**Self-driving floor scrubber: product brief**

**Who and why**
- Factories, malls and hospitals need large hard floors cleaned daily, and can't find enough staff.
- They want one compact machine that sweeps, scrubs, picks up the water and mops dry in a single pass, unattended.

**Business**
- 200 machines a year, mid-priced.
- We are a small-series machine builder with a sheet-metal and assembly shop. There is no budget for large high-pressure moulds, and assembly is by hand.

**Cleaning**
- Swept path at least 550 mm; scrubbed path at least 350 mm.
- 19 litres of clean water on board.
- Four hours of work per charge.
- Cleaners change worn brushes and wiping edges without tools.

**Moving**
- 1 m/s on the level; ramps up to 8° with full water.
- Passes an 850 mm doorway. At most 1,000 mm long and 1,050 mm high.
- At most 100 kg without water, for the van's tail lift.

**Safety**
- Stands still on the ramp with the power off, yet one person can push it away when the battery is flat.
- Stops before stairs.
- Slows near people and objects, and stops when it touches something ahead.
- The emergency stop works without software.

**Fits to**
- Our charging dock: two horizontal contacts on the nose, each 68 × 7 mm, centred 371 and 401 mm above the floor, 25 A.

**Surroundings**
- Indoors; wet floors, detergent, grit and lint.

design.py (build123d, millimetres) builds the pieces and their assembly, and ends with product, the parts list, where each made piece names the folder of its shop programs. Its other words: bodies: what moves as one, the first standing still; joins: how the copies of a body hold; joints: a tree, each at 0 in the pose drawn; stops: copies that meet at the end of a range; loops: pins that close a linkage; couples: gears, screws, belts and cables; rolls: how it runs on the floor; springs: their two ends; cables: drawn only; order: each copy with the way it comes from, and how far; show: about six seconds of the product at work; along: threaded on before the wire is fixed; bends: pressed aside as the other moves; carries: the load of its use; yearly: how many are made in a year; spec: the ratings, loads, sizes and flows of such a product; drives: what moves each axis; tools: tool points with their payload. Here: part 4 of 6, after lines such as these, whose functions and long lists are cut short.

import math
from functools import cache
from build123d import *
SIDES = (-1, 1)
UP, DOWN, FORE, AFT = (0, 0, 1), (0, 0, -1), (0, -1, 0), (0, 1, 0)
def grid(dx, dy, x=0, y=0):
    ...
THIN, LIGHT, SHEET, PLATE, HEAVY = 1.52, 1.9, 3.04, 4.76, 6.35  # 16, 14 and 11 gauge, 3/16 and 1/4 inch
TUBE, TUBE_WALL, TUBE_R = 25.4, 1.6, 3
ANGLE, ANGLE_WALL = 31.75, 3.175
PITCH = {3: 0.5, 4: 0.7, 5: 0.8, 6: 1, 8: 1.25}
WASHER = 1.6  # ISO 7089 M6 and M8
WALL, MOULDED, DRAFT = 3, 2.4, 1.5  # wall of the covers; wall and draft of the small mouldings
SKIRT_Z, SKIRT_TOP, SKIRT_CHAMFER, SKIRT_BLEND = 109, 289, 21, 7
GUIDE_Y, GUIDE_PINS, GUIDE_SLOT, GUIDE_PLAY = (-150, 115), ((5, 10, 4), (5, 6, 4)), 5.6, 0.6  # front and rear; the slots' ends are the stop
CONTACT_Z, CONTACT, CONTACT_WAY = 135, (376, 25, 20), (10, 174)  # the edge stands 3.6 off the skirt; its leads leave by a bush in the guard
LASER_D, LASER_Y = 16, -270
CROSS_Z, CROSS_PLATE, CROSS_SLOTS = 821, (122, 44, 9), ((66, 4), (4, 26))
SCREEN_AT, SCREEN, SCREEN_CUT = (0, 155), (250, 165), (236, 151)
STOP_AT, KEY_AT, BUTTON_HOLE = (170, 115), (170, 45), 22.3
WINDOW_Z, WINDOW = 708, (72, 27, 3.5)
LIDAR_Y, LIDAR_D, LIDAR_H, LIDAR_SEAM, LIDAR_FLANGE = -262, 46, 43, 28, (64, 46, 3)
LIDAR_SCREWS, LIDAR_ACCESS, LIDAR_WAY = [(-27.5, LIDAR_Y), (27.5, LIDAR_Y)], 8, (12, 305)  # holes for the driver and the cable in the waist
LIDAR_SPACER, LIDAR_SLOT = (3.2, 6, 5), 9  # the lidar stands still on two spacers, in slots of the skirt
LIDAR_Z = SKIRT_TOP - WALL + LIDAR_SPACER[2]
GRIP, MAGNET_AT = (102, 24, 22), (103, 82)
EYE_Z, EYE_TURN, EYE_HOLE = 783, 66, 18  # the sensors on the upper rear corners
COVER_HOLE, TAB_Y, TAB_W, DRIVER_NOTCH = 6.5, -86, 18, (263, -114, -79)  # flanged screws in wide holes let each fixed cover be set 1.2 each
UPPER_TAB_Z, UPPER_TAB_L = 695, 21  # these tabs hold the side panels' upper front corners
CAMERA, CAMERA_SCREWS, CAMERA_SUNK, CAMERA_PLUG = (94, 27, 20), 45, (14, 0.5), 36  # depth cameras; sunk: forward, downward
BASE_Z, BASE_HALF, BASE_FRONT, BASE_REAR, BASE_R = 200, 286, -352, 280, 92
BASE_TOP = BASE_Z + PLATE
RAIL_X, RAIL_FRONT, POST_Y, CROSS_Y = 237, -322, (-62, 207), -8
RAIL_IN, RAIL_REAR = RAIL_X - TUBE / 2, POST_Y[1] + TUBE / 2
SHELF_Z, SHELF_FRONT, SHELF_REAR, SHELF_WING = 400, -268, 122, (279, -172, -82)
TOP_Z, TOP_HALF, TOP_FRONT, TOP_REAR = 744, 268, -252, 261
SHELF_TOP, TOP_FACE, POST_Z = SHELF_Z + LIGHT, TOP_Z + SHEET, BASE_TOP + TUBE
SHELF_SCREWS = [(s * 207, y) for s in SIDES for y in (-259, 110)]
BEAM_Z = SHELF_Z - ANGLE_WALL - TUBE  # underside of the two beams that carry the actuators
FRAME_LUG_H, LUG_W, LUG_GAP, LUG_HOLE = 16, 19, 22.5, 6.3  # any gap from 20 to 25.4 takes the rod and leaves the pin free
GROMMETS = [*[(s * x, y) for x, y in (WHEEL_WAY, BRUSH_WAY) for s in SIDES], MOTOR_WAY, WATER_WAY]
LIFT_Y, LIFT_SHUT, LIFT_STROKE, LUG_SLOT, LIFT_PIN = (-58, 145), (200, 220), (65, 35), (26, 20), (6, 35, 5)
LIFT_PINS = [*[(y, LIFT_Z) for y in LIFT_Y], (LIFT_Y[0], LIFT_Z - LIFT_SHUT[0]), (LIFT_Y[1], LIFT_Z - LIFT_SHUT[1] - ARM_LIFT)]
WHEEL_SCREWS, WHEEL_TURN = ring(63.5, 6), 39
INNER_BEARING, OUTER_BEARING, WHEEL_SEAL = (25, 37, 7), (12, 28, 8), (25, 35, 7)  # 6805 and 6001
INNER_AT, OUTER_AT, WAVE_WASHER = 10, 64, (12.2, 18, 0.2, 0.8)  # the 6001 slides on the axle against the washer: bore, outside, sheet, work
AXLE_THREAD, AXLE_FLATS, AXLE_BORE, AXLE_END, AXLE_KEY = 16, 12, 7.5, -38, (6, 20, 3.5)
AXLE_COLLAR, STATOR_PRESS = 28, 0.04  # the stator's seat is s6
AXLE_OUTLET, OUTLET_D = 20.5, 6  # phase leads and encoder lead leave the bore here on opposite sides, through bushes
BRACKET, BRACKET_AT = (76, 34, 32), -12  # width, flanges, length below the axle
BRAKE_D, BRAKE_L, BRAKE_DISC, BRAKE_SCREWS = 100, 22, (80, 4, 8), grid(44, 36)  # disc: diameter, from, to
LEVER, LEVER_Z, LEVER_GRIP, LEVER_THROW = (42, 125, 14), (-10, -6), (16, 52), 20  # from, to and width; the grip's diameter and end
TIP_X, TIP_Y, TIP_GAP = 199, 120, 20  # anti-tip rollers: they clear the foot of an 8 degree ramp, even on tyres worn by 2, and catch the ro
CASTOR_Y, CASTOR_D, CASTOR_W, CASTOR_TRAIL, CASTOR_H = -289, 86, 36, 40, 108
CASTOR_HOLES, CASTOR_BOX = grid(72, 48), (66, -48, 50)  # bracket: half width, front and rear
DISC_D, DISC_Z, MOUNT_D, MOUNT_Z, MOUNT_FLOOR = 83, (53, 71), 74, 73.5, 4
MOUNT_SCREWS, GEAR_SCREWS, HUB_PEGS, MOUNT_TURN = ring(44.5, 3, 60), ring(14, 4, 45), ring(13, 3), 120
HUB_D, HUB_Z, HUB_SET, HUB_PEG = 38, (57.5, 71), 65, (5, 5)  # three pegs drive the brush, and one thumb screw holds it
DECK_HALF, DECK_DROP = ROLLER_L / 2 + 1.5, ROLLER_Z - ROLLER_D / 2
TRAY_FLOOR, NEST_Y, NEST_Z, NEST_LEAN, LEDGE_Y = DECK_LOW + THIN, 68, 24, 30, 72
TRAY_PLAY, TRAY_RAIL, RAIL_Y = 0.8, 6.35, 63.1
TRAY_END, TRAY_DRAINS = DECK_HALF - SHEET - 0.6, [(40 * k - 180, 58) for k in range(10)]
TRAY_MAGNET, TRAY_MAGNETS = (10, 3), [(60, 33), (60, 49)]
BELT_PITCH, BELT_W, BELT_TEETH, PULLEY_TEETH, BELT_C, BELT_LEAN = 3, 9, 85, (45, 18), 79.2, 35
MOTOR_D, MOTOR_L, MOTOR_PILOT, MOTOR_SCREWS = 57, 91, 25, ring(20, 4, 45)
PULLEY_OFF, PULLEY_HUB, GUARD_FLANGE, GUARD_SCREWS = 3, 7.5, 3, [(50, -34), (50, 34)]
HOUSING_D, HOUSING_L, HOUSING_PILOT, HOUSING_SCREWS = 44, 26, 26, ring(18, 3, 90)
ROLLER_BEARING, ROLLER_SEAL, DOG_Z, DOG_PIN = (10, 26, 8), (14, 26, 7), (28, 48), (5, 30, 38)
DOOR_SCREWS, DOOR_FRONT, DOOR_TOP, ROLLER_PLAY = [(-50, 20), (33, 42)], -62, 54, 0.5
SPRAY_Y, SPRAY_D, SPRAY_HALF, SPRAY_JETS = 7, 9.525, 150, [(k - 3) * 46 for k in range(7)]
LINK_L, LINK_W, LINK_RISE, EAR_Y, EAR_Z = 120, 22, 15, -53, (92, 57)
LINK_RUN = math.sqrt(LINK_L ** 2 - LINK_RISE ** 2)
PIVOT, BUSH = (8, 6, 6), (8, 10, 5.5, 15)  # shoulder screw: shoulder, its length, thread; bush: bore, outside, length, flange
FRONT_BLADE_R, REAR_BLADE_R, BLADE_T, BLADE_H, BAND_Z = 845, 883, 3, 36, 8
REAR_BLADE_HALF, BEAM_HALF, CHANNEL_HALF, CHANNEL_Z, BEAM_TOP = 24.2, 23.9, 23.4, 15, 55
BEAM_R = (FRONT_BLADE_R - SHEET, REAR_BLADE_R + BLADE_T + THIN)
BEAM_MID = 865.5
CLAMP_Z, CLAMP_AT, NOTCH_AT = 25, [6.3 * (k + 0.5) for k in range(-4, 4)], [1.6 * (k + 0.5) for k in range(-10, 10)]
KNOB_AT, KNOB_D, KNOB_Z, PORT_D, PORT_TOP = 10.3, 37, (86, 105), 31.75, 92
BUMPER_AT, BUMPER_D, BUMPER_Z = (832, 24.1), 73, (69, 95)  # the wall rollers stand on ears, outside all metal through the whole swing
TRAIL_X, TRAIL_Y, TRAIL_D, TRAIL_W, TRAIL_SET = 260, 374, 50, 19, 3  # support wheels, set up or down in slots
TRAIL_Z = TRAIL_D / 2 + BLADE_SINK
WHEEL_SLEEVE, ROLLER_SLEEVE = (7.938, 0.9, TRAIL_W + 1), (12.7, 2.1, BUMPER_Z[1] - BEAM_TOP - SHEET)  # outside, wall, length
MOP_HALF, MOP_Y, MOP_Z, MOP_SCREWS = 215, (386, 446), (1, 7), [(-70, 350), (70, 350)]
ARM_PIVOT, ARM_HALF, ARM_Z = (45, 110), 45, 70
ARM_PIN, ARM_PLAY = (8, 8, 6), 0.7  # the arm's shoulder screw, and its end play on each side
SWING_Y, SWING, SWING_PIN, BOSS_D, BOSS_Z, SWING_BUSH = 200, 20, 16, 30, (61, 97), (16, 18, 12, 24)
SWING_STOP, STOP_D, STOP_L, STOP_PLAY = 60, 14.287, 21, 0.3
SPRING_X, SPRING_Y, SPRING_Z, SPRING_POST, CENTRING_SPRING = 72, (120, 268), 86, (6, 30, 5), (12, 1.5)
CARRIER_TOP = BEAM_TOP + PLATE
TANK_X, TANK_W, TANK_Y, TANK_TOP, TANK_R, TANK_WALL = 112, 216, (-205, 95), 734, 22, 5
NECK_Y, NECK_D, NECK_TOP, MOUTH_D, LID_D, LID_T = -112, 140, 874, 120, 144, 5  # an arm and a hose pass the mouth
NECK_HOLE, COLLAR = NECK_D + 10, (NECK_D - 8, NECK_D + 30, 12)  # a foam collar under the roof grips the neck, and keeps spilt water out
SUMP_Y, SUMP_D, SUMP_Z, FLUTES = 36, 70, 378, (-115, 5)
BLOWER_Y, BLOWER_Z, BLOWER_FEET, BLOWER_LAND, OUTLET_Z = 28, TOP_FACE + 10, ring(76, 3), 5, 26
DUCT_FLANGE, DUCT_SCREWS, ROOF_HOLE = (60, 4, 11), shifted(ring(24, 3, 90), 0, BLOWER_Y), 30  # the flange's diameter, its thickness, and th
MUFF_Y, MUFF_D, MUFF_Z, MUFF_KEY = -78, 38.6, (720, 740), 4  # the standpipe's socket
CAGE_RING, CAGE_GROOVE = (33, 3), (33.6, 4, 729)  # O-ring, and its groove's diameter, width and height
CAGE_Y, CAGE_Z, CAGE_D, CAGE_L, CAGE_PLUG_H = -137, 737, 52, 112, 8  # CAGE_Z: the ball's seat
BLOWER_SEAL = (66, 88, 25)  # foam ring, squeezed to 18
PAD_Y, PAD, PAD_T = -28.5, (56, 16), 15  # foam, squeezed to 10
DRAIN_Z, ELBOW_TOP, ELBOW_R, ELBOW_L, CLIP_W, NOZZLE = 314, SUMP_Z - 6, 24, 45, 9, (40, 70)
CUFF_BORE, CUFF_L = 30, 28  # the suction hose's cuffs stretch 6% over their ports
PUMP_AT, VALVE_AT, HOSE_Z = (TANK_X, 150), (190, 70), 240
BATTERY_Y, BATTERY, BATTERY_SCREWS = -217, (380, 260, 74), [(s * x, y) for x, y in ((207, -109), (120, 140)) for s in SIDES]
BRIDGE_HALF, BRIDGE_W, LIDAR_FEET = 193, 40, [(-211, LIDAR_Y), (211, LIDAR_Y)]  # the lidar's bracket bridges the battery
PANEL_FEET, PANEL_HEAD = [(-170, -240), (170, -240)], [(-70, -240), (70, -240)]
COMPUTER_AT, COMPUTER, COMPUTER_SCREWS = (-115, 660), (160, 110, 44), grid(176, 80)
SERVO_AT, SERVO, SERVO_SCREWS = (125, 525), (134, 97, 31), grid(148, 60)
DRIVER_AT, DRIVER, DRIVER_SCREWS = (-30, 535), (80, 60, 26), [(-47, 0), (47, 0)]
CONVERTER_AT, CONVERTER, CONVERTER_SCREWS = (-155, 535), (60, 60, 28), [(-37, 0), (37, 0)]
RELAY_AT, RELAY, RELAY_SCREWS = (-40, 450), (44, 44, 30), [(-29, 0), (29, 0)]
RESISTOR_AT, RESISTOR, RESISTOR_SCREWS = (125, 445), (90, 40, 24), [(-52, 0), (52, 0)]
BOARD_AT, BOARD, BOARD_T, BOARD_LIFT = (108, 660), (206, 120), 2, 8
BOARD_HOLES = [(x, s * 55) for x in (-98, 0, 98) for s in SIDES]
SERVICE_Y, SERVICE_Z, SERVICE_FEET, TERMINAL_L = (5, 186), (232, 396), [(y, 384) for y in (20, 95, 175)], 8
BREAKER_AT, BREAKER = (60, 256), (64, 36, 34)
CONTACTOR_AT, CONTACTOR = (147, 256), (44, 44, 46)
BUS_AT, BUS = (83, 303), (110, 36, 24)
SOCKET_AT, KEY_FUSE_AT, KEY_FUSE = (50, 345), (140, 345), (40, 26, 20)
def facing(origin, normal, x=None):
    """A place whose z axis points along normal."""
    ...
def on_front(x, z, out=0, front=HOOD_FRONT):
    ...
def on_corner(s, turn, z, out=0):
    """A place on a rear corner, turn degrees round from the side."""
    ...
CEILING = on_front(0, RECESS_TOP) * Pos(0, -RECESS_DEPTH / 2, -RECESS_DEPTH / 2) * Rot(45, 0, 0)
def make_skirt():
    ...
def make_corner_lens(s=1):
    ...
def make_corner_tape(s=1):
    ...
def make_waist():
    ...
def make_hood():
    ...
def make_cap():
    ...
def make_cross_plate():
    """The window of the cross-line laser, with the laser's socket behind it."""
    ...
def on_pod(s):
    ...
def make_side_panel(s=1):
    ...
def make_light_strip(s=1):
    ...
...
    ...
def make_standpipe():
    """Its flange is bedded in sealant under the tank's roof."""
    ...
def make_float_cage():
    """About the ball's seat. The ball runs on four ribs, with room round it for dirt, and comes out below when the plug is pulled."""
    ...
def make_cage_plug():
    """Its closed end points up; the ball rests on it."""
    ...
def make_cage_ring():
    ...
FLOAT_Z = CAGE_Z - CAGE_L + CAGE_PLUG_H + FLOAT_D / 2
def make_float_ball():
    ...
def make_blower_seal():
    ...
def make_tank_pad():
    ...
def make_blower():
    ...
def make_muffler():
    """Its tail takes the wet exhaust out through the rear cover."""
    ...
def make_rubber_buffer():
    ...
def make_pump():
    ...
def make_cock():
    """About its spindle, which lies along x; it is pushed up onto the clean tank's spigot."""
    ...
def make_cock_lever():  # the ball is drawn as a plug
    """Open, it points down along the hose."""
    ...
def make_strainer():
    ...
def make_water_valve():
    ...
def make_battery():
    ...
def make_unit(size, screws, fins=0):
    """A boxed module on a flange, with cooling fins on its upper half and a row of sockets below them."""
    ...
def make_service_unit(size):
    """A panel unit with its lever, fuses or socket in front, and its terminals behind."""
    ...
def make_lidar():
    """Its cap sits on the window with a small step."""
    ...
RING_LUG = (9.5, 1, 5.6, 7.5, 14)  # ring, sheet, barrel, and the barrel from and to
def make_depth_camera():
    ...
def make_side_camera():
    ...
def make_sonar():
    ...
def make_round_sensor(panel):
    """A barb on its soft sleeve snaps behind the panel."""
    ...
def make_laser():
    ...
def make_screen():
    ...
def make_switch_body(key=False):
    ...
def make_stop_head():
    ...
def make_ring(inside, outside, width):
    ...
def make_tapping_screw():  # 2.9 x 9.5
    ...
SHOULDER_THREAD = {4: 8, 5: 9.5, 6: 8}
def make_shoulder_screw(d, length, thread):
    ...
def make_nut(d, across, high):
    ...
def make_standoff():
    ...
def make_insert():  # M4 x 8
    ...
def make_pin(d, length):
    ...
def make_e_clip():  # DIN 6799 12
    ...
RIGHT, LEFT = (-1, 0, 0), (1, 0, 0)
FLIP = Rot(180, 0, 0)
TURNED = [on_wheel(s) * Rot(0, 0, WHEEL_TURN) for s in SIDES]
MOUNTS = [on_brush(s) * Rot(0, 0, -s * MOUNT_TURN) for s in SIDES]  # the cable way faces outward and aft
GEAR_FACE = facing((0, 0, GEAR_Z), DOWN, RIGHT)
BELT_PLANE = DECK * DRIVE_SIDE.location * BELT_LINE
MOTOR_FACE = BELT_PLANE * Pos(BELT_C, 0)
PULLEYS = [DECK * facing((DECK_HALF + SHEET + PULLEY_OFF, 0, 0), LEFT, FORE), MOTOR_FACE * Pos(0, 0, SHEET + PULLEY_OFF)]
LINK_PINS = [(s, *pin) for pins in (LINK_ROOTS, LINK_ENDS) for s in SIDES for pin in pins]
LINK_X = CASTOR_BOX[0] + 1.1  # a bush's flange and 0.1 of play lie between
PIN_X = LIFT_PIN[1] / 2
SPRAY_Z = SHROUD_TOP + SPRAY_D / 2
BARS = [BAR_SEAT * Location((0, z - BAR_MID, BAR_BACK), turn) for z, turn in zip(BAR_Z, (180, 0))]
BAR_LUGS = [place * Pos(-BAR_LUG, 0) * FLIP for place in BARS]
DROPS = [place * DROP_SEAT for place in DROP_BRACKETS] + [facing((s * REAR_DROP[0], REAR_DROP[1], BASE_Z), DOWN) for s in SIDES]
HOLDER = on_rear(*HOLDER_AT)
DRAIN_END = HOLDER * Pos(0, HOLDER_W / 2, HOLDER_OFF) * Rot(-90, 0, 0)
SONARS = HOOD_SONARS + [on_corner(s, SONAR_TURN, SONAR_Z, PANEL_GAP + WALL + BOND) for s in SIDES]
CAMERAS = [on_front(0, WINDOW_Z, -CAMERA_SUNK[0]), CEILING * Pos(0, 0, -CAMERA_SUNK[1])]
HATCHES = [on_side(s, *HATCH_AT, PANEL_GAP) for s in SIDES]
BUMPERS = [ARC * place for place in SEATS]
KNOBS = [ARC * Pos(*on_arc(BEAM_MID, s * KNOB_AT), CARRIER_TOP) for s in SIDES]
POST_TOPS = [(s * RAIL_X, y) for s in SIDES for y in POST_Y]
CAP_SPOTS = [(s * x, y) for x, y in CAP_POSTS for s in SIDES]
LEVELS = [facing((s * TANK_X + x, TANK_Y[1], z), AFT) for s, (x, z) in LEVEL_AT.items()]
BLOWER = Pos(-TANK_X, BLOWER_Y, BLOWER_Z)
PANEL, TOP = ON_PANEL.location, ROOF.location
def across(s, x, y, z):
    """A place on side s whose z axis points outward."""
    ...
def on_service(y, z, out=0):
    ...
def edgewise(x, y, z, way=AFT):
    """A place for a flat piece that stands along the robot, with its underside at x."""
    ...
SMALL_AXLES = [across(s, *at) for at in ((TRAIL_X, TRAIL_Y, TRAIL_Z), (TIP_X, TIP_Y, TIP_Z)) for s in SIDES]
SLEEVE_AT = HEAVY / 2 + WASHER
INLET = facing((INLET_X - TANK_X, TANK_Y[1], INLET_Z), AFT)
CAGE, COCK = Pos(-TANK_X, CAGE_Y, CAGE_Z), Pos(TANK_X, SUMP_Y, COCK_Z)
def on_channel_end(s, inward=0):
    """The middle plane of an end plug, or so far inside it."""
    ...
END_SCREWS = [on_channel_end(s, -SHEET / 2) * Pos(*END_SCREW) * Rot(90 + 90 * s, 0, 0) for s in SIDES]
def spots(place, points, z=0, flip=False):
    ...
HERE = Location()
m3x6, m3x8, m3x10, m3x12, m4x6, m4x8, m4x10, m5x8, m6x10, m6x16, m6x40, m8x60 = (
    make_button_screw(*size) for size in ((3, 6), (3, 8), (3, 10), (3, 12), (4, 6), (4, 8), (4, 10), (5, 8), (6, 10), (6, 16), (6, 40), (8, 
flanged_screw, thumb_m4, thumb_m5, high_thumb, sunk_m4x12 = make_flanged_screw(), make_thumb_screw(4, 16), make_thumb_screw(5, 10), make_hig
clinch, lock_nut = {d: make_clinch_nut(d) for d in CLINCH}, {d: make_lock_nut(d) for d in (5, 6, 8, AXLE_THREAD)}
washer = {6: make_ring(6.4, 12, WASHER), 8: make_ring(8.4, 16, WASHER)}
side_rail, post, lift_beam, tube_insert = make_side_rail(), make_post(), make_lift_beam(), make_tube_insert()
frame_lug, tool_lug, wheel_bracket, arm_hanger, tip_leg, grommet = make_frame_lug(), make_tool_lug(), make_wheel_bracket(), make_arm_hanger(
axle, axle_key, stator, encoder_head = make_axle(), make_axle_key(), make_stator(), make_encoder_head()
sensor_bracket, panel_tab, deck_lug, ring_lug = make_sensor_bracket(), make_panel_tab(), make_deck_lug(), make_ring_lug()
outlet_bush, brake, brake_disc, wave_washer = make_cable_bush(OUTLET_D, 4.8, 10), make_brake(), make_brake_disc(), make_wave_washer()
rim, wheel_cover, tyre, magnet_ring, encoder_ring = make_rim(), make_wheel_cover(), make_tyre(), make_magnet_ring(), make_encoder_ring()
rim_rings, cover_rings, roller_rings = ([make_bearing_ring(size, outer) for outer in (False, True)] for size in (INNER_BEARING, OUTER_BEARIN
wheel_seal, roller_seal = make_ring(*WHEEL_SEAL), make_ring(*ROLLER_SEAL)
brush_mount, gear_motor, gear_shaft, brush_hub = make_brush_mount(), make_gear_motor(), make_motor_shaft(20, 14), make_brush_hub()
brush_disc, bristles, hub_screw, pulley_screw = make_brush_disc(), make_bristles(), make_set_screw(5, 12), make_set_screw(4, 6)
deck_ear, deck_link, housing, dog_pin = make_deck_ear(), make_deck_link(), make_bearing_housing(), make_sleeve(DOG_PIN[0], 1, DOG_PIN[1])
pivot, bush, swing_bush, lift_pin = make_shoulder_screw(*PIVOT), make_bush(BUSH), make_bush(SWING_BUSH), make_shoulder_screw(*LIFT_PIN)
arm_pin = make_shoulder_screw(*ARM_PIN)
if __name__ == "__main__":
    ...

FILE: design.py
    magnet, tray_magnet, tank_lid = make_pin(8, 2), make_pin(*TRAY_MAGNET), make_tank_lid()
    end_plug, bumper_seat, wall_roller, wheel_lug, support_wheel = make_end_plug(), make_bumper_seat(), make_wall_roller(), make_wheel_lug(), make_support_wheel()
    spacer, roller_sleeve, wheel_sleeve = make_spacer(), make_sleeve(*ROLLER_SLEEVE), make_sleeve(*WHEEL_SLEEVE)
    star_knob, knob_stud, spring = make_star_knob(), make_knob_stud(), make_centring_spring()
    large_spigot, neck_collar, tank_pad, buffer = make_spigot(-1), make_neck_collar(), make_tank_pad(), make_rubber_buffer()
    hose_cuff, small_unit = make_ring(CUFF_BORE, 40, CUFF_L), make_service_unit(KEY_FUSE)
    level_switch, level_seal = make_level_switch(), make_level_seal()
    fixing_block, insert, standoff, front_post, rear_post = make_fixing_block(), make_insert(), make_standoff(), make_cap_post(0), make_cap_post(1)
    hatch, hatch_frame, pod, side_camera, tapping_screw = make_hatch(), make_hatch_frame(), make_pod(), make_side_camera(), make_tapping_screw()
    bezel, saddle, sonar, depth_camera = make_bezel(), make_bezel(True), make_sonar(), make_depth_camera()
    rear_sonar, drop_sensor = make_round_sensor(WALL + 0.6), make_round_sensor(PLATE)
    charging_bar, switch_nut = make_charging_bar(), make_nut(22, 26, 5)
    spring_post, long_pin, short_pin = (make_shoulder_screw(*size) for size in (SPRING_POST, *GUIDE_PINS))
    return_spring, lidar_spacer, upper_tab, brake_lever = make_return_spring(), make_ring(*LIDAR_SPACER), make_upper_tab(), make_brake_lever()
    end_seal, end_clamp = make_end_seal(), make_end_clamp()

    assembly = Compound(children=[
        Pos(0, 0, BASE_Z) * make_base_plate(),  # Base plate-1
        *[facing((s * RAIL_X, RAIL_FRONT, BASE_TOP + TUBE / 2), AFT, LEFT) * side_rail for s in SIDES],  # Side rail
        edgewise(-RAIL_IN, CROSS_Y, BASE_TOP + TUBE / 2) * make_cross_rail(),  # Cross rail-1
        *[Pos(x, y, POST_Z) * post for x, y in POST_TOPS],  # Post
        *[Pos(x, y, TOP_Z) * tube_insert for x, y in POST_TOPS],  # Tube insert
        Pos(-RAIL_IN, 0, SHELF_Z) * make_shelf_rail(-1),  # Right shelf rail-1
        Pos(RAIL_IN, 0, SHELF_Z) * make_shelf_rail(1),  # Left shelf rail-1
        *[edgewise(ANGLE_WALL - RAIL_IN, y, BEAM_Z + TUBE / 2) * lift_beam for y in LIFT_Y],  # Lift beam
        Pos(0, LIFT_Y[0], BEAM_Z + TUBE) * make_bearer(),  # Bearer-1
        *[edgewise(x, *pin, FORE) * frame_lug for pin in LIFT_PINS[:2] for x in (-LUG_GAP / 2 - PLATE, LUG_GAP / 2)],  # Frame lug
        *[on_wheel(s) * Pos(0, 0, BRACKET_AT) * wheel_bracket for s in SIDES],  # Wheel bracket
        Pos(0, CASTOR_Y, CASTOR_H) * make_castor_bracket(),  # Castor bracket-1
        *[edgewise(x, *ARM_PIVOT) * arm_hanger for x in (-HANGER_X, HANGER_X - HEAVY)],  # Arm hanger
        *[edgewise(s * TIP_X, TIP_Y, TIP_Z) * tip_leg for s in SIDES],  # Tip leg
        *[place * sensor_bracket for place in DROP_BRACKETS],  # Sensor bracket
        *[Location((s * TAB_X, TAB_Y, POST_Z), 90 - 90 * s) * panel_tab for s in SIDES],  # Panel tab
        *[Location((s * UPPER_TAB_X, POST_Y[0], UPPER_TAB_Z), 90 - 90 * s) * upper_tab for s in SIDES],  # Upper tab
        HERE * make_nose_guard(),  # Nose guard-1
        HERE * make_contact_strip(),  # Contact strip-1
        facing((CONTACT_WAY[1], BASE_FRONT, CONTACT_Z), FORE) * make_cable_bush(CONTACT_WAY[0], 7, 6),  # Guard bush-1
        *[Pos(x, y, BASE_Z) * grommet for x, y in GROMMETS],  # Grommet
        Pos(0, 0, SHELF_Z) * make_shelf(),  # Shelf-1
        *[place * m4x8 for place in spots(HERE, SHELF_SCREWS, SHELF_TOP)],  # Shelf screw
        *[place * clinch[4] for place in spots(HERE, SHELF_SCREWS, SHELF_Z - ANGLE_WALL, True)],  # Rail nut
        *[place * clinch[4] for place in spots(HERE, PANEL_FEET, SHELF_Z, True)],  # Shelf nut
        Pos(0, 0, TOP_Z) * make_top_plate(),  # Top plate-1
        *[place * m6x16 for place in spots(HERE, POST_TOPS, TOP_FACE)],  # Top screw

        *[on_wheel(s) * axle for s in SIDES],  # Axle
        *[on_wheel(s) * axle_key for s in SIDES],  # Axle key
        *[on_wheel(s) * Pos(0, 0, BRACKET_AT - PLATE) * FLIP * lock_nut[AXLE_THREAD] for s in SIDES],  # Axle nut
        *[on_wheel(s) * brake for s in SIDES],  # Brake
        *[place * brake_disc for place in TURNED],  # Brake disc
        *[on_wheel(s) * Rot(0, 0, s * (LEVER_THROW - 90)) * brake_lever for s in SIDES],  # Brake lever
        *[place * m4x10 for s in SIDES for place in spots(on_wheel(s), BRAKE_SCREWS, BRACKET_AT - PLATE, True)],  # Brake screw
        *[on_wheel(s) * Pos(0, 0, WASHER_AT) * wave_washer for s in SIDES],  # Wave washer
        *[on_wheel(s) * facing((up * AXLE_COLLAR / 2, 0, AXLE_OUTLET), (-up, 0, 0)) * outlet_bush for s in SIDES for up in SIDES],  # Outlet bush
        *[on_wheel(s) * stator for s in SIDES],  # Stator
        *[on_wheel(s) * encoder_head for s in SIDES],  # Encoder head
        *[on_wheel(s) * Pos(0, 0, INNER_AT) * rim_rings[0] for s in SIDES],  # Rim bearing inner ring
        *[place * Pos(0, 0, INNER_AT) * rim_rings[1] for place in TURNED],  # Rim bearing outer ring
        *[on_wheel(s) * Pos(0, 0, OUTER_AT) * cover_rings[0] for s in SIDES],  # Cover bearing inner ring
        *[place * Pos(0, 0, OUTER_AT) * cover_rings[1] for place in TURNED],  # Cover bearing outer ring
        *[place * Pos(0, 0, INNER_AT - WHEEL_SEAL[2]) * wheel_seal for place in TURNED],  # Wheel seal
        *[place * rim for place in TURNED],  # Rim
        *[place * magnet_ring for place in TURNED],  # Magnet ring
        *[place * tyre for place in TURNED],  # Tyre
        *[place * wheel_cover for place in TURNED],  # Wheel cover
        *[place * Pos(0, 0, OUTER_AT - 3) * encoder_ring for place in TURNED],  # Encoder ring
        *[place * sunk_m4x12 for wheel in TURNED for place in spots(wheel, WHEEL_SCREWS, COVER_TOP)],  # Wheel screw

        Pos(0, CASTOR_Y, CASTOR_H) * make_castor_plate(),  # Castor plate-1
        Pos(0, CASTOR_Y, CASTOR_H) * make_castor_fork(),  # Castor fork-1
        edgewise(0, CASTOR_Y - CASTOR_TRAIL, CASTOR_D / 2) * make_castor_wheel(),  # Castor wheel-1
        *[place * m6x10 for place in spots(Pos(0, CASTOR_Y), CASTOR_HOLES, CASTOR_H - 3, True)],  # Castor screw

        *[place * brush_mount for place in MOUNTS],  # Brush mount
        *[place * m5x8 for mount in MOUNTS for place in spots(mount, MOUNT_SCREWS, MOUNT_FLANGE, True)],  # Mount screw
        *[place * GEAR_FACE * gear_motor for place in MOUNTS],  # Brush motor
        *[on_brush(s) * GEAR_FACE * gear_shaft for s in SIDES],  # Brush motor shaft
        *[place * m3x10 for mount in MOUNTS for place in spots(mount, GEAR_SCREWS, MOUNT_Z, True)],  # Brush motor screw
        *[on_brush(s) * brush_hub for s in SIDES],  # Brush hub
        *[on_brush(s) * facing((-15, 0, HUB_SET), RIGHT) * hub_screw for s in SIDES],  # Hub set screw
        *[on_brush(s) * brush_disc for s in SIDES],  # Brush disc
        *[on_brush(s) * bristles for s in SIDES],  # Bristles
        *[on_brush(s) * Pos(0, 0, DISC_Z[0]) * FLIP * thumb_m4 for s in SIDES],  # Brush screw

        DECK * make_shroud(),  # Shroud-1
        DECK * edgewise(SHEET - DECK_HALF, RAIL_Y, NEST_Z - TRAY_RAIL / 2) * make_tray_rail(),  # Tray rail-1
        DECK * edgewise(DECK_HALF, 0, 0) * make_drive_plate(),  # Drive plate-1
        DECK * edgewise(-DECK_HALF, 0, 0) * make_idler_plate(),  # Idler plate-1
        DECK * edgewise(-DECK_HALF - SHEET, 0, 0) * make_roller_door(),  # Roller door-1
        *[DECK * facing((-DECK_HALF - SHEET, y, z), RIGHT) * thumb_m5 for y, z in DOOR_SCREWS],  # Thumb screw
        *[DECK * facing((SHEET - DECK_HALF, y, z), LEFT) * clinch[5] for y, z in DOOR_SCREWS],  # Door nut
        *[DECK * edgewise(x, 0, 0) * deck_ear for x in (-CASTOR_BOX[0], CASTOR_BOX[0] - HEAVY)],  # Deck ear
        *[DECK * edgewise(x, 0, 0) * deck_lug for x in (-LUG_GAP / 2 - PLATE, LUG_GAP / 2)],  # Deck lug
        *[edgewise(x, *LIFT_PINS[3]) * tool_lug for x in (-LUG_GAP / 2 - PLATE, LUG_GAP / 2)],  # Tool lug
        DECK * Pos(0, SPRAY_Y, SPRAY_Z) * make_spray_bar(),  # Spray bar-1
        DECK * facing((-SPRAY_HALF, SPRAY_Y, SPRAY_Z), RIGHT) * make_tube_plug(),  # Spray plug-1
        DECK * facing((SPRAY_HALF, SPRAY_Y, SPRAY_Z), LEFT) * make_hose_tail(),  # Hose tail-1
        *[on_housing(s) * housing for s in SIDES],  # Bearing housing
        on_housing(-1) * make_housing_plug(),  # Housing plug-1
        *[place * m3x10 for s in SIDES for place in spots(on_housing(s), HOUSING_SCREWS, -SHEET, True)],  # Housing screw
        *[on_housing(s) * Pos(0, 0, z) * roller_rings[0] for s in SIDES for z in BEARINGS_AT],  # Roller bearing inner ring
        *[on_housing(s) * Pos(0, 0, z) * roller_rings[1] for s in SIDES for z in BEARINGS_AT],  # Roller bearing outer ring
        *[on_housing(s) * Pos(0, 0, SEAL_AT) * roller_seal for s in SIDES],  # Roller seal
        on_housing(-1) * make_roller_shaft(-1),  # Idler shaft-1
        on_housing(1) * make_roller_shaft(1),  # Drive shaft-1
        *[on_housing(s) * facing((-DOG_PIN[1] / 2, 0, DOG_PIN[2]), LEFT) * dog_pin for s in SIDES],  # Drive pin
        DECK * edgewise(0, 0, 0) * make_roller_brush(),  # Roller brush-1
        MOTOR_FACE * make_roller_motor(),  # Roller motor-1
        MOTOR_FACE * make_motor_shaft(28),  # Roller motor shaft-1
        *[place * m4x10 for place in spots(MOTOR_FACE, MOTOR_SCREWS, SHEET)],  # Roller motor screw
        PULLEYS[0] * make_pulley(PULLEY_TEETH[0], ROLLER_BEARING[0] + 0.02, 22),  # Large pulley-1
        PULLEYS[1] * make_pulley(PULLEY_TEETH[1], 8, 18),  # Small pulley-1
        *[place * facing((flat + 6, 0, PULLEY_HUB / 2), LEFT) * pulley_screw for place, flat in zip(PULLEYS, (4, 3))],  # Pulley screw
        BELT_PLANE * Pos(0, 0, SHEET + PULLEY_OFF + PULLEY_HUB + 1.85 + BELT_W / 2) * make_belt(),  # Belt-1
        BELT_PLANE * Pos(0, 0, SHEET) * make_belt_guard(),  # Belt guard-1
        *[place * m3x6 for place in spots(BELT_PLANE, GUARD_SCREWS, SHEET + GUARD_FLANGE)],  # Guard screw
        DECK * make_debris_tray(),  # Debris tray-1
        DECK * edgewise(TRAY_END, 0, 0) * make_tray_end(),  # Tray end-1
        DECK * make_tray_front(),  # Tray front-1
        DECK * RAMP * make_tray_flap(),  # Tray flap-1
        *[DECK * facing((-DECK_HALF, y, z), RIGHT) * tray_magnet for y, z in TRAY_MAGNETS],  # Tray magnet
        *[edgewise(s * (LINK_X + PLATE / 2), *root, (0, LINK_RUN, LINK_RISE)) * deck_link for s in SIDES for root in LINK_ROOTS],  # Deck link
        *[across(s, LINK_X, y, z) * bush for s, y, z in LINK_PINS],  # Link bush
        *[across(s, CASTOR_BOX[0], y, z) * pivot for s, y, z in LINK_PINS],  # Link pivot
        facing((0, *LIFT_PINS[0]), DOWN, RIGHT) * make_actuator(LIFT_SHUT[0]),  # Actuator-1
        facing((0, *LIFT_PINS[2]), DOWN, RIGHT) * make_actuator_rod(LIFT_SHUT[0]),  # Actuator rod-1
        facing((0, *LIFT_PINS[1]), DOWN, LEFT) * make_actuator(LIFT_SHUT[1]),  # Squeegee actuator-1
        facing((0, *LIFT_PINS[3]), DOWN, LEFT) * make_actuator_rod(LIFT_SHUT[1]),  # Squeegee actuator rod-1
        *[edgewise(-PIN_X, *pin) * lift_pin for pin in LIFT_PINS],  # Actuator pin
        *[across(-1, PIN_X, *pin) * lock_nut[5] for pin in LIFT_PINS],  # Actuator nut

        HERE * make_lift_arm(),  # Lift arm-1
        *[across(s, ARM_HALF - SHEET, *ARM_PIVOT) * bush for s in SIDES],  # Arm bush
        *[across(s, HANGER_X, *ARM_PIVOT) * arm_pin for s in SIDES],  # Arm pivot
        Pos(0, SWING_Y) * make_swing_boss(),  # Swing boss-1
        *[facing((0, SWING_Y, z), way) * swing_bush for z, way in zip(BOSS_Z, (UP, DOWN))],  # Swing bush
        Pos(0, SWING_Y) * make_swing_pin(),  # Swing pin-1
        Pos(0, SWING_Y, CLIP_Z) * make_e_clip(),  # Swing clip-1
        Pos(0, SWING_Y, BEAM_TOP) * make_carrier(),  # Carrier-1
        Pos(0, SWING_Y + SWING_STOP, BEAM_TOP) * make_swing_stop(),  # Swing stop-1

        *[across(s, ARM_HALF, *ends[0][1:]) * spring_post for s, ends in zip(SIDES, SPRING_ENDS)],  # Arm spring post
        *[across(s, ARM_HALF - SHEET, *ends[0][1:]) * FLIP * lock_nut[5] for s, ends in zip(SIDES, SPRING_ENDS)],  # Spring post nut
        *[Pos(*ends[1][:2], CARRIER_TOP) * spring_post for ends in SPRING_ENDS],  # Carrier spring post
        *[facing(a, Vector(b) - Vector(a), LEFT) * spring for a, b in SPRING_ENDS],  # Centring spring
        ARC * make_beam_top(),  # Beam top-1
        ARC * make_front_wall(),  # Front wall-1
        ARC * make_rear_wall(),  # Rear wall-1
        *[on_channel_end(s) * end_plug for s in SIDES],  # End plug
        *[on_channel_end(s, (SHEET + BLADE_T) / 2) * end_seal for s in SIDES],  # End seal
        *[on_channel_end(s, SHEET + BLADE_T) * end_clamp for s in SIDES],  # End clamp
        *[place * high_thumb for place in END_SCREWS],  # End screw
        ARC * Pos(0, BEAM_MID, BEAM_UNDER) * make_hose_port(),  # Hose port-1
        ARC * make_front_blade(),  # Front blade-1
        ARC * make_rear_blade(),  # Rear blade-1
        ARC * make_front_band(),  # Front band-1
        ARC * make_rear_band(),  # Rear band-1
        *[ARC * radial(turn).offset(FRONT_WALL_R + SHEET + 0.01).location * spacer for turn in CLAMP_AT],  # Spacer
        *[ARC * place * thumb_m4 for place in BAND_SCREWS],  # Blade screw
        *[ARC * radial(turn).offset(BEAM_R[1]).location * thumb_m4 for turn in CLAMP_AT],  # Blade thumb screw
        *[place * Pos(0, 0, BEAM_TOP) * bumper_seat for place in BUMPERS],  # Roller seat
        *[place * wall_roller for place in BUMPERS],  # Wall roller
        *[place * Pos(0, 0, BUMPER_FOOT) * roller_sleeve for place in BUMPERS],  # Roller sleeve
        *[place * Pos(0, 0, BUMPER_Z[1]) * washer[8] for place in BUMPERS],  # Roller washer
        *[place * Pos(0, 0, BUMPER_Z[1] + WASHER) * m8x60 for place in BUMPERS],  # Roller bolt
        *[place * Pos(0, 0, BEAM_UNDER) * FLIP * lock_nut[8] for place in BUMPERS],  # Roller nut
        *[edgewise(s * TRAIL_X, TRAIL_Y, TRAIL_Z) * wheel_lug for s in SIDES],  # Wheel lug
        *[place * Pos(0, 0, SLEEVE_AT + 0.5) * support_wheel for place in SMALL_AXLES],  # Support wheel
        *[place * Pos(0, 0, SLEEVE_AT) * wheel_sleeve for place in SMALL_AXLES],  # Wheel sleeve
        *[place * Pos(0, 0, z) * washer[6] for place in SMALL_AXLES for z in (HEAVY / 2, -SLEEVE_AT)],  # Wheel washer
        *[place * Pos(0, 0, SLEEVE_AT + WHEEL_SLEEVE[2]) * m6x40 for place in SMALL_AXLES],  # Wheel bolt
        *[place * Pos(0, 0, -SLEEVE_AT) * FLIP * lock_nut[6] for place in SMALL_AXLES],  # Wheel nut
        *[place * star_knob for place in KNOBS],  # Star knob
        *[place * knob_stud for place in KNOBS],  # Knob stud
        *[place * Pos(0, 0, -2 * PLATE) * FLIP * clinch[8] for place in KNOBS],  # Knob nut
        HERE * make_mop_holder(),  # Mop holder-1
        Pos(0, sum(MOP_Y) / 2 + 2, MOP_Z[0]) * make_mop_pad(),  # Mop pad-1
        *[place * thumb_m5 for place in spots(HERE, MOP_SCREWS, BEAM_TOP + THIN)],  # Mop screw
        *[place * clinch[5] for place in spots(HERE, MOP_SCREWS, BEAM_UNDER, True)],  # Mop nut

        Pos(-TANK_X, 0) * make_tank(-1),  # Recovery tank-1
        Pos(TANK_X, 0) * make_tank(1),  # Clean tank-1
        *[place * large_spigot for place in (facing((-TANK_X, SUMP_Y, SUMP_Z), DOWN), INLET)],  # Large spigot
        facing((TANK_X, SUMP_Y, SUMP_Z), DOWN) * make_spigot(1),  # Small spigot-1
        *[Pos(s * TANK_X, NECK_Y, NECK_TOP) * tank_lid for s in SIDES],  # Tank lid
        *[TOP * Pos(s * TANK_X, NECK_Y, -WALL - COLLAR[2]) * neck_collar for s in SIDES],  # Neck collar
        *[place * hose_cuff for place in (ARC * Pos(0, BEAM_MID, PORT_TOP - CUFF_L), INLET * Pos(0, 0, SPIGOTS[-1][3] - CUFF_L))],  # Hose cuff
        Pos(-TANK_X, SUMP_Y) * make_drain_elbow(),  # Drain elbow-1
        Pos(-TANK_X, SUMP_Y, ELBOW_TOP - 6 - CLIP_W) * make_hose_clip(),  # Hose clip-1
        DRAIN_END * make_drain_nozzle(),  # Drain nozzle-1
        DRAIN_END * Pos(0, 0, 12) * make_drain_cap(),  # Drain cap-1
        HOLDER * make_hose_holder(),  # Hose holder-1
        HOLDER * Pos(0, 0, -WALL) * FLIP * m4x8,  # Holder screw-1
        *[place * level_switch for place in LEVELS],  # Level switch
        *[place * level_seal for place in LEVELS],  # Level switch seal
        *[Pos(s * TANK_X, PAD_Y, TOP_Z - PAD_T) * tank_pad for s in SIDES],  # Tank pad
        Pos(-TANK_X, 0) * make_standpipe(),  # Standpipe-1
        *[place * insert for place in spots(Pos(-TANK_X, 0), DUCT_SCREWS, TANK_TOP - TANK_WALL)],  # Standpipe insert
        *[place * flanged_screw for place in spots(Pos(-TANK_X, 0), DUCT_SCREWS, TANK_TOP)],  # Standpipe screw
        CAGE * make_float_cage(),  # Float cage-1
        CAGE * Pos(0, 0, -CAGE_L) * make_cage_plug(),  # Cage plug-1
        Pos(-TANK_X, MUFF_Y, CAGE_GROOVE[2]) * make_cage_ring(),  # Cage ring-1
        Pos(-TANK_X, CAGE_Y, FLOAT_Z) * make_float_ball(),  # Float ball-1
        BLOWER * Pos(0, 0, -BLOWER_LAND - BLOWER_SEAL[2]) * make_blower_seal(),  # Blower seal-1
        BLOWER * make_blower(),  # Blower-1
        BLOWER * facing((0, 75, OUTLET_Z), AFT) * make_muffler(),  # Muffler-1
        *[place * buffer for place in spots(BLOWER, BLOWER_FEET, TOP_FACE - BLOWER_Z)],  # Rubber buffer
        *[place * clinch[4] for place in spots(BLOWER, BLOWER_FEET, TOP_Z - BLOWER_Z, True)],  # Buffer nut
        *[place * m4x8 for place in spots(BLOWER, BLOWER_FEET, 3)],  # Blower screw
        Pos(*PUMP_AT, BASE_TOP) * make_pump(),  # Pump-1
        COCK * make_cock(),  # Cock-1
        COCK * make_cock_lever(),  # Cock lever-1
        facing((PUMP_AT[0], PUMP_AT[1] - 32, HOSE_Z), FORE) * make_strainer(),  # Strainer-1
        Pos(*VALVE_AT, BASE_TOP) * make_water_valve(),  # Water valve-1
        *[place * m4x8 for place in spots(HERE, PLUMBING_SCREWS, BASE_TOP + 3)],  # Plumbing screw

        Pos(0, BATTERY_Y, BASE_TOP) * make_battery(),  # Battery-1
        *[place * m5x8 for place in spots(Pos(0, BATTERY_Y), BATTERY_SCREWS, BASE_TOP + 3)],  # Battery screw
        HERE * make_electrics_panel(),  # Electrics panel-1
        *[place * m4x8 for place in spots(HERE, PANEL_FEET, SHELF_TOP + SHEET) + spots(HERE, PANEL_HEAD, TOP_FACE)],  # Panel screw
        PANEL * Pos(*COMPUTER_AT) * make_unit(COMPUTER, COMPUTER_SCREWS, 16),  # Computer-1
        PANEL * Pos(*SERVO_AT) * make_unit(SERVO, SERVO_SCREWS, 12),  # Wheel servo-1
        PANEL * Pos(*DRIVER_AT) * make_unit(DRIVER, DRIVER_SCREWS, 8),  # Roller driver-1
        PANEL * Pos(*CONVERTER_AT) * make_unit(CONVERTER, CONVERTER_SCREWS, 6),  # Converter-1
        PANEL * Pos(*RELAY_AT) * make_unit(RELAY, RELAY_SCREWS),  # Charge relay-1
        PANEL * Pos(*RESISTOR_AT) * make_unit(RESISTOR, RESISTOR_SCREWS, 9),  # Braking resistor-1
        *[place * m4x8 for place in spots(PANEL, UNIT_SCREWS, 2)],  # Unit screw
        *[place * clinch[4] for place in spots(HERE, PANEL_HEAD, TOP_Z - SHEET, True) + spots(PANEL, UNIT_SCREWS, -SHEET, True)],  # Panel nut
        *[place * clinch[3] for place in spots(PANEL * Pos(*BOARD_AT), BOARD_HOLES, -SHEET, True)],  # Standoff nut
        PANEL * Pos(*BOARD_AT, BOARD_LIFT) * make_control_board(),  # Control board-1
        *[place * standoff for place in spots(PANEL * Pos(*BOARD_AT), BOARD_HOLES)],  # Standoff
        *[place * m3x6 for place in spots(PANEL * Pos(*BOARD_AT), BOARD_HOLES, BOARD_LIFT + BOARD_T)],  # Board screw
        edgewise(-RAIL_IN - SHEET, 0, 0) * make_service_panel(),  # Service panel-1
        *[on_service(*spot) * m4x8 for spot in SERVICE_FEET],  # Service panel screw
        *[on_service(*spot, -SHEET) * FLIP * clinch[4] for spot in SERVICE_SCREWS],  # Service nut
        on_service(*BREAKER_AT) * make_service_unit(BREAKER),  # Main breaker-1
        on_service(*CONTACTOR_AT) * make_service_unit(CONTACTOR),  # Contactor-1
        on_service(*BUS_AT) * make_service_unit(BUS),  # Fuse block-1
        on_service(*KEY_FUSE_AT) * small_unit,  # Key fuse-1
        on_service(*SOCKET_AT) * small_unit,  # Charging socket-1
        *[on_service(*spot, 2) * m4x8 for spot in SERVICE_SCREWS],  # Service screw
        Pos(0, LIDAR_Y, BASE_TOP) * make_lidar_bracket(),  # Lidar bracket-1
        *[place * lidar_spacer for place in spots(HERE, LIDAR_SCREWS, SKIRT_TOP - WALL)],  # Lidar spacer
        Pos(0, LIDAR_Y, LIDAR_Z) * make_lidar(),  # Lidar-1
        *[place * m3x12 for place in spots(HERE, LIDAR_SCREWS, LIDAR_Z + LIDAR_FLANGE[2])],  # Lidar screw
        *[place * m4x8 for place in spots(HERE, LIDAR_FEET, BASE_TOP + SHEET)],  # Lidar bracket screw
        *[place * drop_sensor for place in DROPS],  # Drop sensor

        HERE * make_skirt(),  # Skirt-1
        HERE * make_waist(),  # Waist-1
        HERE * make_corner_lens(-1),  # Right corner lens-1
        HERE * make_corner_lens(1),  # Left corner lens-1
        HERE * make_corner_tape(-1),  # Right corner lamp-1
        HERE * make_corner_tape(1),  # Left corner lamp-1
        *[block_face(b) * long_pin for b in GUIDE_BLOCKS[:2]],  # Front guide pin
        *[block_face(b) * short_pin for b in GUIDE_BLOCKS[2:]],  # Rear guide pin
        *[place * long_pin for place in spots(HERE, ANCHORS, BASE_Z, True)],  # Anchor pin
        *[facing(a, Vector(b) - Vector(a), LEFT) * return_spring for a, b in RETURN_ENDS],  # Return spring
        HERE * make_hood(),  # Hood-1
        on_front(0, WINDOW_Z, -WALL) * make_camera_holder(CAMERA_SUNK[0]),  # Forward camera holder-1
        CEILING * Pos(0, 0, -WALL) * make_camera_holder(CAMERA_SUNK[1]),  # Floor camera holder-1
        *[place * depth_camera for place in CAMERAS],  # Depth camera
        *[place * m3x6 for camera in CAMERAS for place in spots(camera, [(s * CAMERA_SCREWS / 2, 0) for s in SIDES], -CAMERA[2] - 3, True)],  # Camera screw
        BAR_SEAT * make_insulator(),  # Insulator-1
        *[place * charging_bar for place in BARS],  # Charging bar
        *[place * m3x8 for place in spots(BAR_SEAT, BAR_HOLES, BAR_BACK - 3, True)],  # Bar screw
        *[place * ring_lug for place in BAR_LUGS],  # Ring lug
        *[place * Pos(0, 0, RING_LUG[1]) * m4x6 for place in BAR_LUGS],  # Lug screw
        *[place * bezel for place in SONARS[:4]],  # Bezel
        *[place * saddle for place in SONARS[4:]],  # Corner bezel
        *[place * sonar for place in SONARS],  # Sonar
        HERE * make_side_panel(-1),  # Right panel-1
        HERE * make_side_panel(1),  # Left panel-1
        HERE * make_light_strip(-1),  # Right light strip-1
        HERE * make_light_strip(1),  # Left light strip-1
        HERE * make_side_tape(-1),  # Right side lamp-1
        HERE * make_side_tape(1),  # Left side lamp-1
        HERE * make_lamp_frame(-1),  # Right lamp frame-1
        HERE * make_lamp_frame(1),  # Left lamp frame-1
        *[place * hatch for place in HATCHES],  # Hatch
        *[place * hatch_frame for place in HATCHES],  # Hatch frame
        *[place * magnet for door in HATCHES for place in spots(door, grid(2 * MAGNET_AT[0], 2 * MAGNET_AT[1]))],  # Hatch magnet
        *[on_pod(s) * pod for s in SIDES],  # Camera pod
        *[on_pod(s) * POD_FACE * Pos(0, 0, -1) * side_camera for s in SIDES],  # Side camera
        *[place * tapping_screw for s in SIDES for place in spots(on_pod(s), POD_HOLES, -WALL, True)],  # Pod screw
        HERE * make_rear_cover(),  # Rear cover-1
        *[on_corner(s, EYE_TURN, EYE_Z) * rear_sonar for s in SIDES],  # Rear sonar
        *[b["place"] * fixing_block for b in BLOCKS],  # Fixing block
        *[block_face(b) * insert for b in BLOCKS],  # Block insert
        *[block_face(b, True) * flanged_screw for b in SCREWED_BLOCKS],  # Cover screw
        HERE * make_cap(),  # Cap-1
        HERE * make_cross_plate(),  # Cross plate-1
        facing((0, LASER_Y, CROSS_Z), FORE) * make_laser(),  # Line laser-1
        TOP * Pos(*SCREEN_AT) * make_screen(),  # Screen-1
        TOP * Pos(*STOP_AT) * make_switch_body(),  # Stop switch-1
        TOP * Pos(*STOP_AT) * make_stop_head(),  # Stop button-1
        TOP * Pos(*KEY_AT) * make_switch_body(True),  # Key switch-1
        *[place * switch_nut for place in spots(TOP, (STOP_AT, KEY_AT), -WALL, True)],  # Switch nut
        *[Pos(*post_foot(*spot), TOP_FACE) * front_post for spot in CAP_SPOTS[:2]],  # Front cap post
        *[Pos(*post_foot(*spot), TOP_FACE) * rear_post for spot in CAP_SPOTS[2:]],  # Rear cap post
        *[place * m4x10 for place in spots(HERE, [post_foot(*spot) for spot in CAP_SPOTS], TOP_Z, True)],  # Cap post screw
        *[place * m4x10 for place in spots(TOP, CAP_SPOTS)],  # Cap screw
    ])


# ======================================================================== the product

DARK, LIGHT_GREY, BLACK, PALE_BLUE = "#565656 paint", "#8e8e8e paint", "#1c1c1c paint", "#c6ecf5 plastic"
STEEL, STAINLESS, MAGNETIC = "mild steel S235", "stainless steel 304", "stainless steel 430"
ALUMINIUM, SHEET_ALUMINIUM = "aluminium 6061-T6", "aluminium 5052-H32"


def made(material, finish, *names):
    return {name: {"folder": name.lower().replace(" ", "_"), "material": material, "finish": finish} for name in names}


def standard(size, *names):
    return {name: {"bought": size} for name in names}


def unit(what, finish, grams, *threads, **more):
    return {"bought": what, "finish": finish, "grams": grams, **({"threads": [t for group in threads for t in group]} if threads else {}), **more}


def tapped(d, points, z0, z1):
    return [{"male": False, "d": d, "pitch": PITCH.get(d, 1), "from": [x, y, z0], "to": [x, y, z1]} for x, y in points]


def stud(d, z0, z1):
    return [{"male": True, "d": d, "pitch": PITCH.get(d, 1), "from": [0, 0, z0], "to": [0, 0, z1]}]


def shoulder_screw(d, length, thread, *names):
    return {name: unit(f"shoulder screw {d} x {length:g}, M{thread}, stainless, with locking patch", "stainless steel", round(d * d * (length + 2.6 * d) / 160),
                       stud(thread, 0, -SHOULDER_THREAD[thread])) for name in names}


def cross_thread(d, z, x0, x1):
    return [{"male": False, "d": d, "pitch": PITCH[d], "from": [x0, 0, z], "to": [x1, 0, z]}]


def some(name, *numbers):
    return [f"{name}-{k}" for k in numbers]


def run(name, last, first=1):
    return some(name, *range(first, last + 1))


def each(k, *names):
    return [f"{name}-{k}" for name in names]


def share(name, k, count):
    """The copies of the k-th set, where each set has count of them."""
    return run(name, k * count, (k - 1) * count + 1)


def joined(how, one, *others):
    return [[other, one, how] for other in others]


def point(place, x=0, y=0, z=0):
    return [round(v, 2) for v in (place * Pos(x, y, z)).position]


def way_of(place, sign=1):
    return [round(sign * v, 4) for v in place.z_axis.direction]


def put(copies, way=None, travel=60, **more):
    step = {"put": [copies] if isinstance(copies, str) else copies, **more}
    return step | {"from": list(way), "travel": travel} if way else step


def group(name, *steps):
    return {"group": name, "steps": list(steps)}


def hinge(name, on, moves, at, axis, limits=None, **more):
    return {"name": name, "type": "hinge", "on": on, "moves": moves, "at": list(at), "axis": list(axis), **({"range": limits} if limits else {}), **more}


def slide(name, on, moves, at, axis, limits, **more):
    return hinge(name, on, moves, at, axis, limits, **more) | {"type": "slide"}


HUB_MOTOR = "frameless hub motor kit 24 V 150 W 8 N m, 27 slots, 30 poles"
ENCODER = "magnetic ring encoder, 4096 lines, 5 V"
CASTOR = "stainless swivel plate castor 86 x 36, polyurethane wheel, sealed double ball race, 120 kg"
GEAR_MOTOR = "planetary gear motor 36 mm, 24 V 20 W, 51:1, 110 rpm, 1.5 N m"
SIDE_BRUSH = "side brush 190 mm, nylon bristles"
ROLLER_MOTOR = "brushless motor 57 mm, 24 V 145 W, 2500 rpm, 0.55 N m, Hall sensors"
ACTUATORS = [f"linear actuator 24 V 30 W, 750 N, {stroke} mm stroke, {shut} mm shut, self-locking, limit switches" for shut, stroke in zip(LIFT_SHUT, LIFT_STROKE)]
BRAKE = "spring-applied holding brake 12 N m, coil 24 V 12 W, with latching release lever and its switch, IP54"
COCK_VALVE = "mini ball cock, 10 mm push-in socket and hose tail, quarter turn, polypropylene"
KNOB = "star knob 37 with extended M8 stud"
STOP = "emergency stop button 22 mm, latching, 2 NC, 24 V 3 A"
LEVEL_SWITCH = "side-entry float switch with compression seal, 22 mm hole, 12 V"
LED_TAPE = "LED tape 12 V 5 W/m, 8 mm, ice blue"
SIDE_TAPE = "side-bending LED tape (S type) 12 V 5 W/m, 8 x 1.5, ice blue, least radius 30"

PIECES = {
    **made(STEEL, BLACK, "Base plate", "Side rail", "Cross rail", "Post", "Right shelf rail", "Left shelf rail", "Lift beam", "Bearer", "Frame lug", "Wheel bracket", "Castor bracket",
           "Arm hanger", "Tip leg", "Sensor bracket", "Panel tab", "Upper tab", "Nose guard", "Lidar bracket"),
    **made("galvanised steel DX51D", "zinc steel", "Shelf", "Hatch frame"),
    **made(SHEET_ALUMINIUM, "aluminium", "Top plate", "Electrics panel", "Service panel", "Beam top", "Front wall", "Rear wall", "End plug", "Front band", "Roller seat", "Wheel lug", "Mop holder"),
    **made(SHEET_ALUMINIUM, BLACK, "Debris tray", "Tray end", "Tray front"),
    **made("steel C45", "zinc steel", "Axle"),
    **made(ALUMINIUM, "aluminium", "Rim", "Brush hub", "Bearing housing", "Front cap post", "Rear cap post", "Hose port", "Spacer"),
    **made(ALUMINIUM, "#ececec paint", "Wheel cover"),
    **made("rubber", "black rubber", "Tyre"),
    **made(MAGNETIC, BLACK, "Shroud", "Drive plate", "Idler plate", "Roller door", "Deck ear"),
    **made(STAINLESS, "stainless steel", "Tool lug", "Deck lug", "Tray rail", "Spray bar", "Deck link", "Lift arm", "Swing boss", "Swing pin", "Swing stop", "Carrier", "Rear band", "End clamp", "Roller sleeve", "Wheel sleeve"),
    **made("stainless steel 303", "stainless steel", "Idler shaft", "Drive shaft"),
    **made("rubber NR", "#a8501c plastic", "Front blade", "Rear blade", "End seal"),
    **made("rubber EPDM", "black rubber", "Tray flap"),
    **made("foam", "black rubber", "Tank pad", "Blower seal", "Neck collar"),  # closed-cell EPDM
    **made("acetal (POM)", "black plastic", "Wall roller", "Support wheel"),
    **made("HDPE", "#e4e4dc plastic", "Recovery tank", "Clean tank", "Large spigot", "Small spigot"),
    **made("PA12", "black plastic", "Belt guard", "Standpipe", "Float cage", "Forward camera holder", "Floor camera holder", "Insulator"),
    **made("PA12", DARK, "Bezel", "Corner bezel", "Cross plate"),
    **made("PA6-GF30", "black plastic", "Brush mount"),
    **made("ABS", DARK, "Skirt", "Hood", "Cap", "Rear cover"),
    **made("ABS", "#3c3c3c paint", "Waist"),
    **made("ABS", LIGHT_GREY, "Right panel", "Left panel", "Hatch", "Camera pod"),
    **made("ABS", "black plastic", "Fixing block", "Right lamp frame", "Left lamp frame"),
    **made("acrylic", PALE_BLUE, "Right corner lens", "Left corner lens", "Right light strip", "Left light strip"),
    **made("brass C360", "brass", "Charging bar"),
    **made("FR4", "green plastic", "Control board"),

    # Stainless screws; those without a lock nut are set in thread locker
    **standard("ISO7380 M3x6", "Board screw", "Camera screw", "Guard screw"),
    **standard("ISO7380 M3x8", "Bar screw"),
    **standard("ISO7380 M3x10", "Brush motor screw", "Housing screw"),
    **standard("ISO7380 M3x12", "Lidar screw"),
    **standard("ISO7380 M4x6", "Lug screw"),
    **standard("ISO7380 M4x8", "Shelf screw", "Unit screw", "Blower screw", "Plumbing screw", "Panel screw", "Service panel screw", "Service screw", "Lidar bracket screw", "Holder screw"),
    **standard("ISO7380 M4x10", "Brake screw", "Roller motor screw", "Cap post screw", "Cap screw"),
    **standard("ISO7380 M5x8", "Battery screw", "Mount screw"),
    **standard("ISO7380 M6x10", "Castor screw"),
    **standard("ISO7380 M6x16", "Top screw"),
    **standard("ISO7380 M6x40", "Wheel bolt"),
    **standard("ISO7380 M8x60", "Roller bolt"),
    **standard("ISO10642 M4x12", "Wheel screw"),
    **standard("ISO4026 M4x6", "Pulley screw"),
    **standard("ISO4026 M5x12", "Hub set screw"),
    **standard("TAPPING 2.9x9.5", "Pod screw"),
    **standard("ISO7040 M5", "Actuator nut", "Spring post nut"),
    **standard("ISO7040 M6", "Wheel nut"),
    **standard("ISO7040 M8", "Roller nut"),
    **standard("ISO10511 M16x1.5", "Axle nut"),
    **standard("ISO7089 M6", "Wheel washer"),
    **standard("ISO7089 M8", "Roller washer"),
    **standard("CLINCH M3", "Standoff nut"),
    **standard("CLINCH M4", "Rail nut", "Shelf nut", "Panel nut", "Buffer nut", "Service nut"),
    **standard("CLINCH M5", "Mop nut"),
    **standard("DIN6799 12", "Swing clip"),
    **standard("INSERT M4x8", "Block insert", "Standpipe insert"),
    **standard("MAGNET 8x2", "Hatch magnet"),
    **standard("MAGNET 10x3", "Tray magnet"),
    **standard("BEARING 6805", "Rim bearing inner ring", "Rim bearing outer ring"),
    **standard("BEARING 6001", "Cover bearing inner ring", "Cover bearing outer ring"),
    **standard("BEARING 6000", "Roller bearing inner ring", "Roller bearing outer ring"),
    **shoulder_screw(*PIVOT, "Link pivot"),
    **shoulder_screw(*ARM_PIN, "Arm pivot"),
    **shoulder_screw(*LIFT_PIN, "Actuator pin"),
    **shoulder_screw(*SPRING_POST, "Arm spring post", "Carrier spring post"),
    **shoulder_screw(*GUIDE_PINS[0], "Front guide pin", "Anchor pin"),
    **shoulder_screw(*GUIDE_PINS[1], "Rear guide pin"),
    "Lidar spacer": unit("aluminium round spacer M3 x 5, plain, outside 6", "aluminium", 0.3),
    "Door nut": unit("self-clinching nut M5 with knurled ring and undercut, hardened stainless A286, for stainless sheet", "stainless steel", 0.7, tapped(5, [(0, 0)], 2, -0.9)),
    "Knob nut": unit("self-clinching nut M8 with knurled ring and undercut, stainless", "stainless steel", 4, tapped(8, [(0, 0)], 5.5, -0.9)),
    "Drive pin": unit("slotted spring pin ISO 8752 5 x 30, stainless", "stainless steel", 2.8),
    **{name: unit("flanged plain bush 8 x 10 x 5.5, polymer", "black plastic", 0.4, material="acetal (POM)") for name in ("Link bush", "Arm bush")},
    "Swing bush": unit("flanged plain bush 16 x 18 x 12, polymer", "black plastic", 1.3, material="acetal (POM)"),
    "Tube insert": unit("threaded insert M6 for 1 inch square tube", "black plastic", 14, tapped(6, [(0, 0)], 0, -18), material="PA6-GF30"),
    "Grommet": unit("snap-in rubber grommet 20 x 16, 5 mm panel", "black rubber", 2, material="rubber EPDM"),

    "Wave washer": unit("wave spring washer 12 x 18 x 0.2, for 12 mm shaft, 25 N", "bright steel", 0.2, material="spring steel", flexible=True),
    "Guard bush": unit("flanged rubber cable grommet for a 10 mm hole", "black rubber", 0.4, material="rubber EPDM"),
    "Outlet bush": unit("flanged rubber cable grommet for a 6 mm hole", "black rubber", 0.2, material="rubber EPDM"),
    "Housing plug": unit("ribbed hole plug 22 mm", "black plastic", 1.2, material="TPE"),
    "Axle key": unit("parallel key DIN 6885 A 6 x 6 x 20", "steel", 5),
    "Wheel seal": unit("rotary shaft seal 25 x 35 x 7, NBR", "black rubber", 7, material="rubber NBR"),
    "Roller seal": unit("rotary shaft seal 14 x 26 x 7, NBR", "black rubber", 5, material="rubber NBR"),
    **{name: unit("ISO7380-2 M4x10 flanged button head screw with hex socket, stainless", "stainless steel", 1.6, stud(4, 0, -10)) for name in ("Cover screw", "Standpipe screw")},
    **{name: unit("knurled thumb screw DIN 653 M4 x 16, stainless", "stainless steel", 7, stud(4, 0, -16)) for name in ("Brush screw", "Blade screw", "Blade thumb screw")},
    "End screw": unit("high knurled thumb screw DIN 464 M4 x 10, stainless", "stainless steel", 9, stud(4, 0, -10)),
    **{name: unit("knurled thumb screw DIN 653 M5 x 10, stainless", "stainless steel", 11, stud(5, 0, -10)) for name in ("Thumb screw", "Mop screw")},
    "Ring lug": unit("crimp ring terminal M4, 6 mm2, tinned copper", "tin", 1.5, material="copper"),
    "Spray plug": unit("ribbed plug for 3/8 inch tube", "black plastic", 0.5, material="TPE"),
    "Standoff": unit("male-female hexagon standoff M3 x 8 + 6, brass", "brass", 1.6, stud(3, 0, -6), tapped(3, [(0, 0)], BOARD_LIFT, 1)),
    "Rubber buffer": unit("rubber buffer 15 x 10, M4 stud and thread", "black rubber", 6, stud(4, 0, -6), tapped(4, [(0, 0)], BLOWER_Z - TOP_FACE, BLOWER_Z - TOP_FACE - 6)),
    "Switch nut": unit("panel nut M22 x 1", "black plastic", 2, tapped(22, [(0, 0)], 0, 5)),
    "Centring spring": unit("tension spring 1.5 x 12, free length 110, 0.9 N/mm, stainless", "stainless steel", 28),
    "Return spring": unit("tension spring 1 x 9, free length 58, 0.42 N/mm, stainless", "stainless steel", 6),
    "Star knob": unit(KNOB, "#d08a28 paint", 30),
    "Knob stud": unit(KNOB, "stainless steel", 30, stud(8, 0, -16)),

    "Stator": unit(HUB_MOTOR, "copper", 1250),
    "Magnet ring": unit(HUB_MOTOR, "steel", 490),
    "Brake": unit(BRAKE, "steel", 950, tapped(4, BRAKE_SCREWS, BRACKET_AT, BRACKET_AT + 8)),
    "Brake disc": unit(BRAKE, "#707070 paint", 60),
    "Brake lever": unit(BRAKE, "black paint", 60),
    "Encoder head": unit(ENCODER, "green plastic", 12),
    "Encoder ring": unit(ENCODER, "black plastic", 9),
    "Castor plate": unit(CASTOR, "stainless steel", 250),
    "Castor fork": unit(CASTOR, "#707070 paint", 370),
    "Castor wheel": unit(CASTOR, "#262626 plastic", 210),
    "Brush motor": unit(GEAR_MOTOR, "steel", 430, tapped(3, GEAR_SCREWS, 0, -7)),
    "Brush motor shaft": unit(GEAR_MOTOR, "steel", 10, tapped(4, [(0, 0)], 20, 6)),
    "Brush disc": unit(SIDE_BRUSH, "black plastic", 70, material="PP"),
    "Bristles": unit(SIDE_BRUSH, "#808080 plastic", 60, material="nylon bristle"),
    "Roller brush": unit("roller brush 80 x 400, nylon tufts on a polypropylene core", "#6a6a6a plastic", 480, material="nylon bristle"),
    "Roller motor": unit(ROLLER_MOTOR, "black paint", 1150, tapped(4, MOTOR_SCREWS, 0, -8)),
    "Roller motor shaft": unit(ROLLER_MOTOR, "steel", 13),
    "Large pulley": unit("timing pulley HTD 3M, 45 teeth, 9 wide, bore 10", "aluminium", 55, cross_thread(4, PULLEY_HUB / 2, 11, 5)),
    "Small pulley": unit("timing pulley HTD 3M, 18 teeth, 9 wide, bore 8", "aluminium", 11, cross_thread(4, PULLEY_HUB / 2, 9, 4)),
    "Belt": unit(f"timing belt HTD {BELT_TEETH * BELT_PITCH}-3M-9", "black rubber", 8, material="rubber CR"),
    **{name: unit(what, "aluminium", 690) for name, what in zip(("Actuator", "Squeegee actuator"), ACTUATORS)},
    **{name: unit(what, "chrome", 115, material="hard-chromed steel C45") for name, what in zip(("Actuator rod", "Squeegee actuator rod"), ACTUATORS)},
    "Mop pad": unit("microfibre mop pad 430 x 56 on self-adhesive hook-and-loop tape", "#9aa4ac plastic", 35, material="felt"),

    "Tank lid": unit("push-in tank lid 120 mm, EPDM", "black rubber", 120, material="rubber EPDM"),
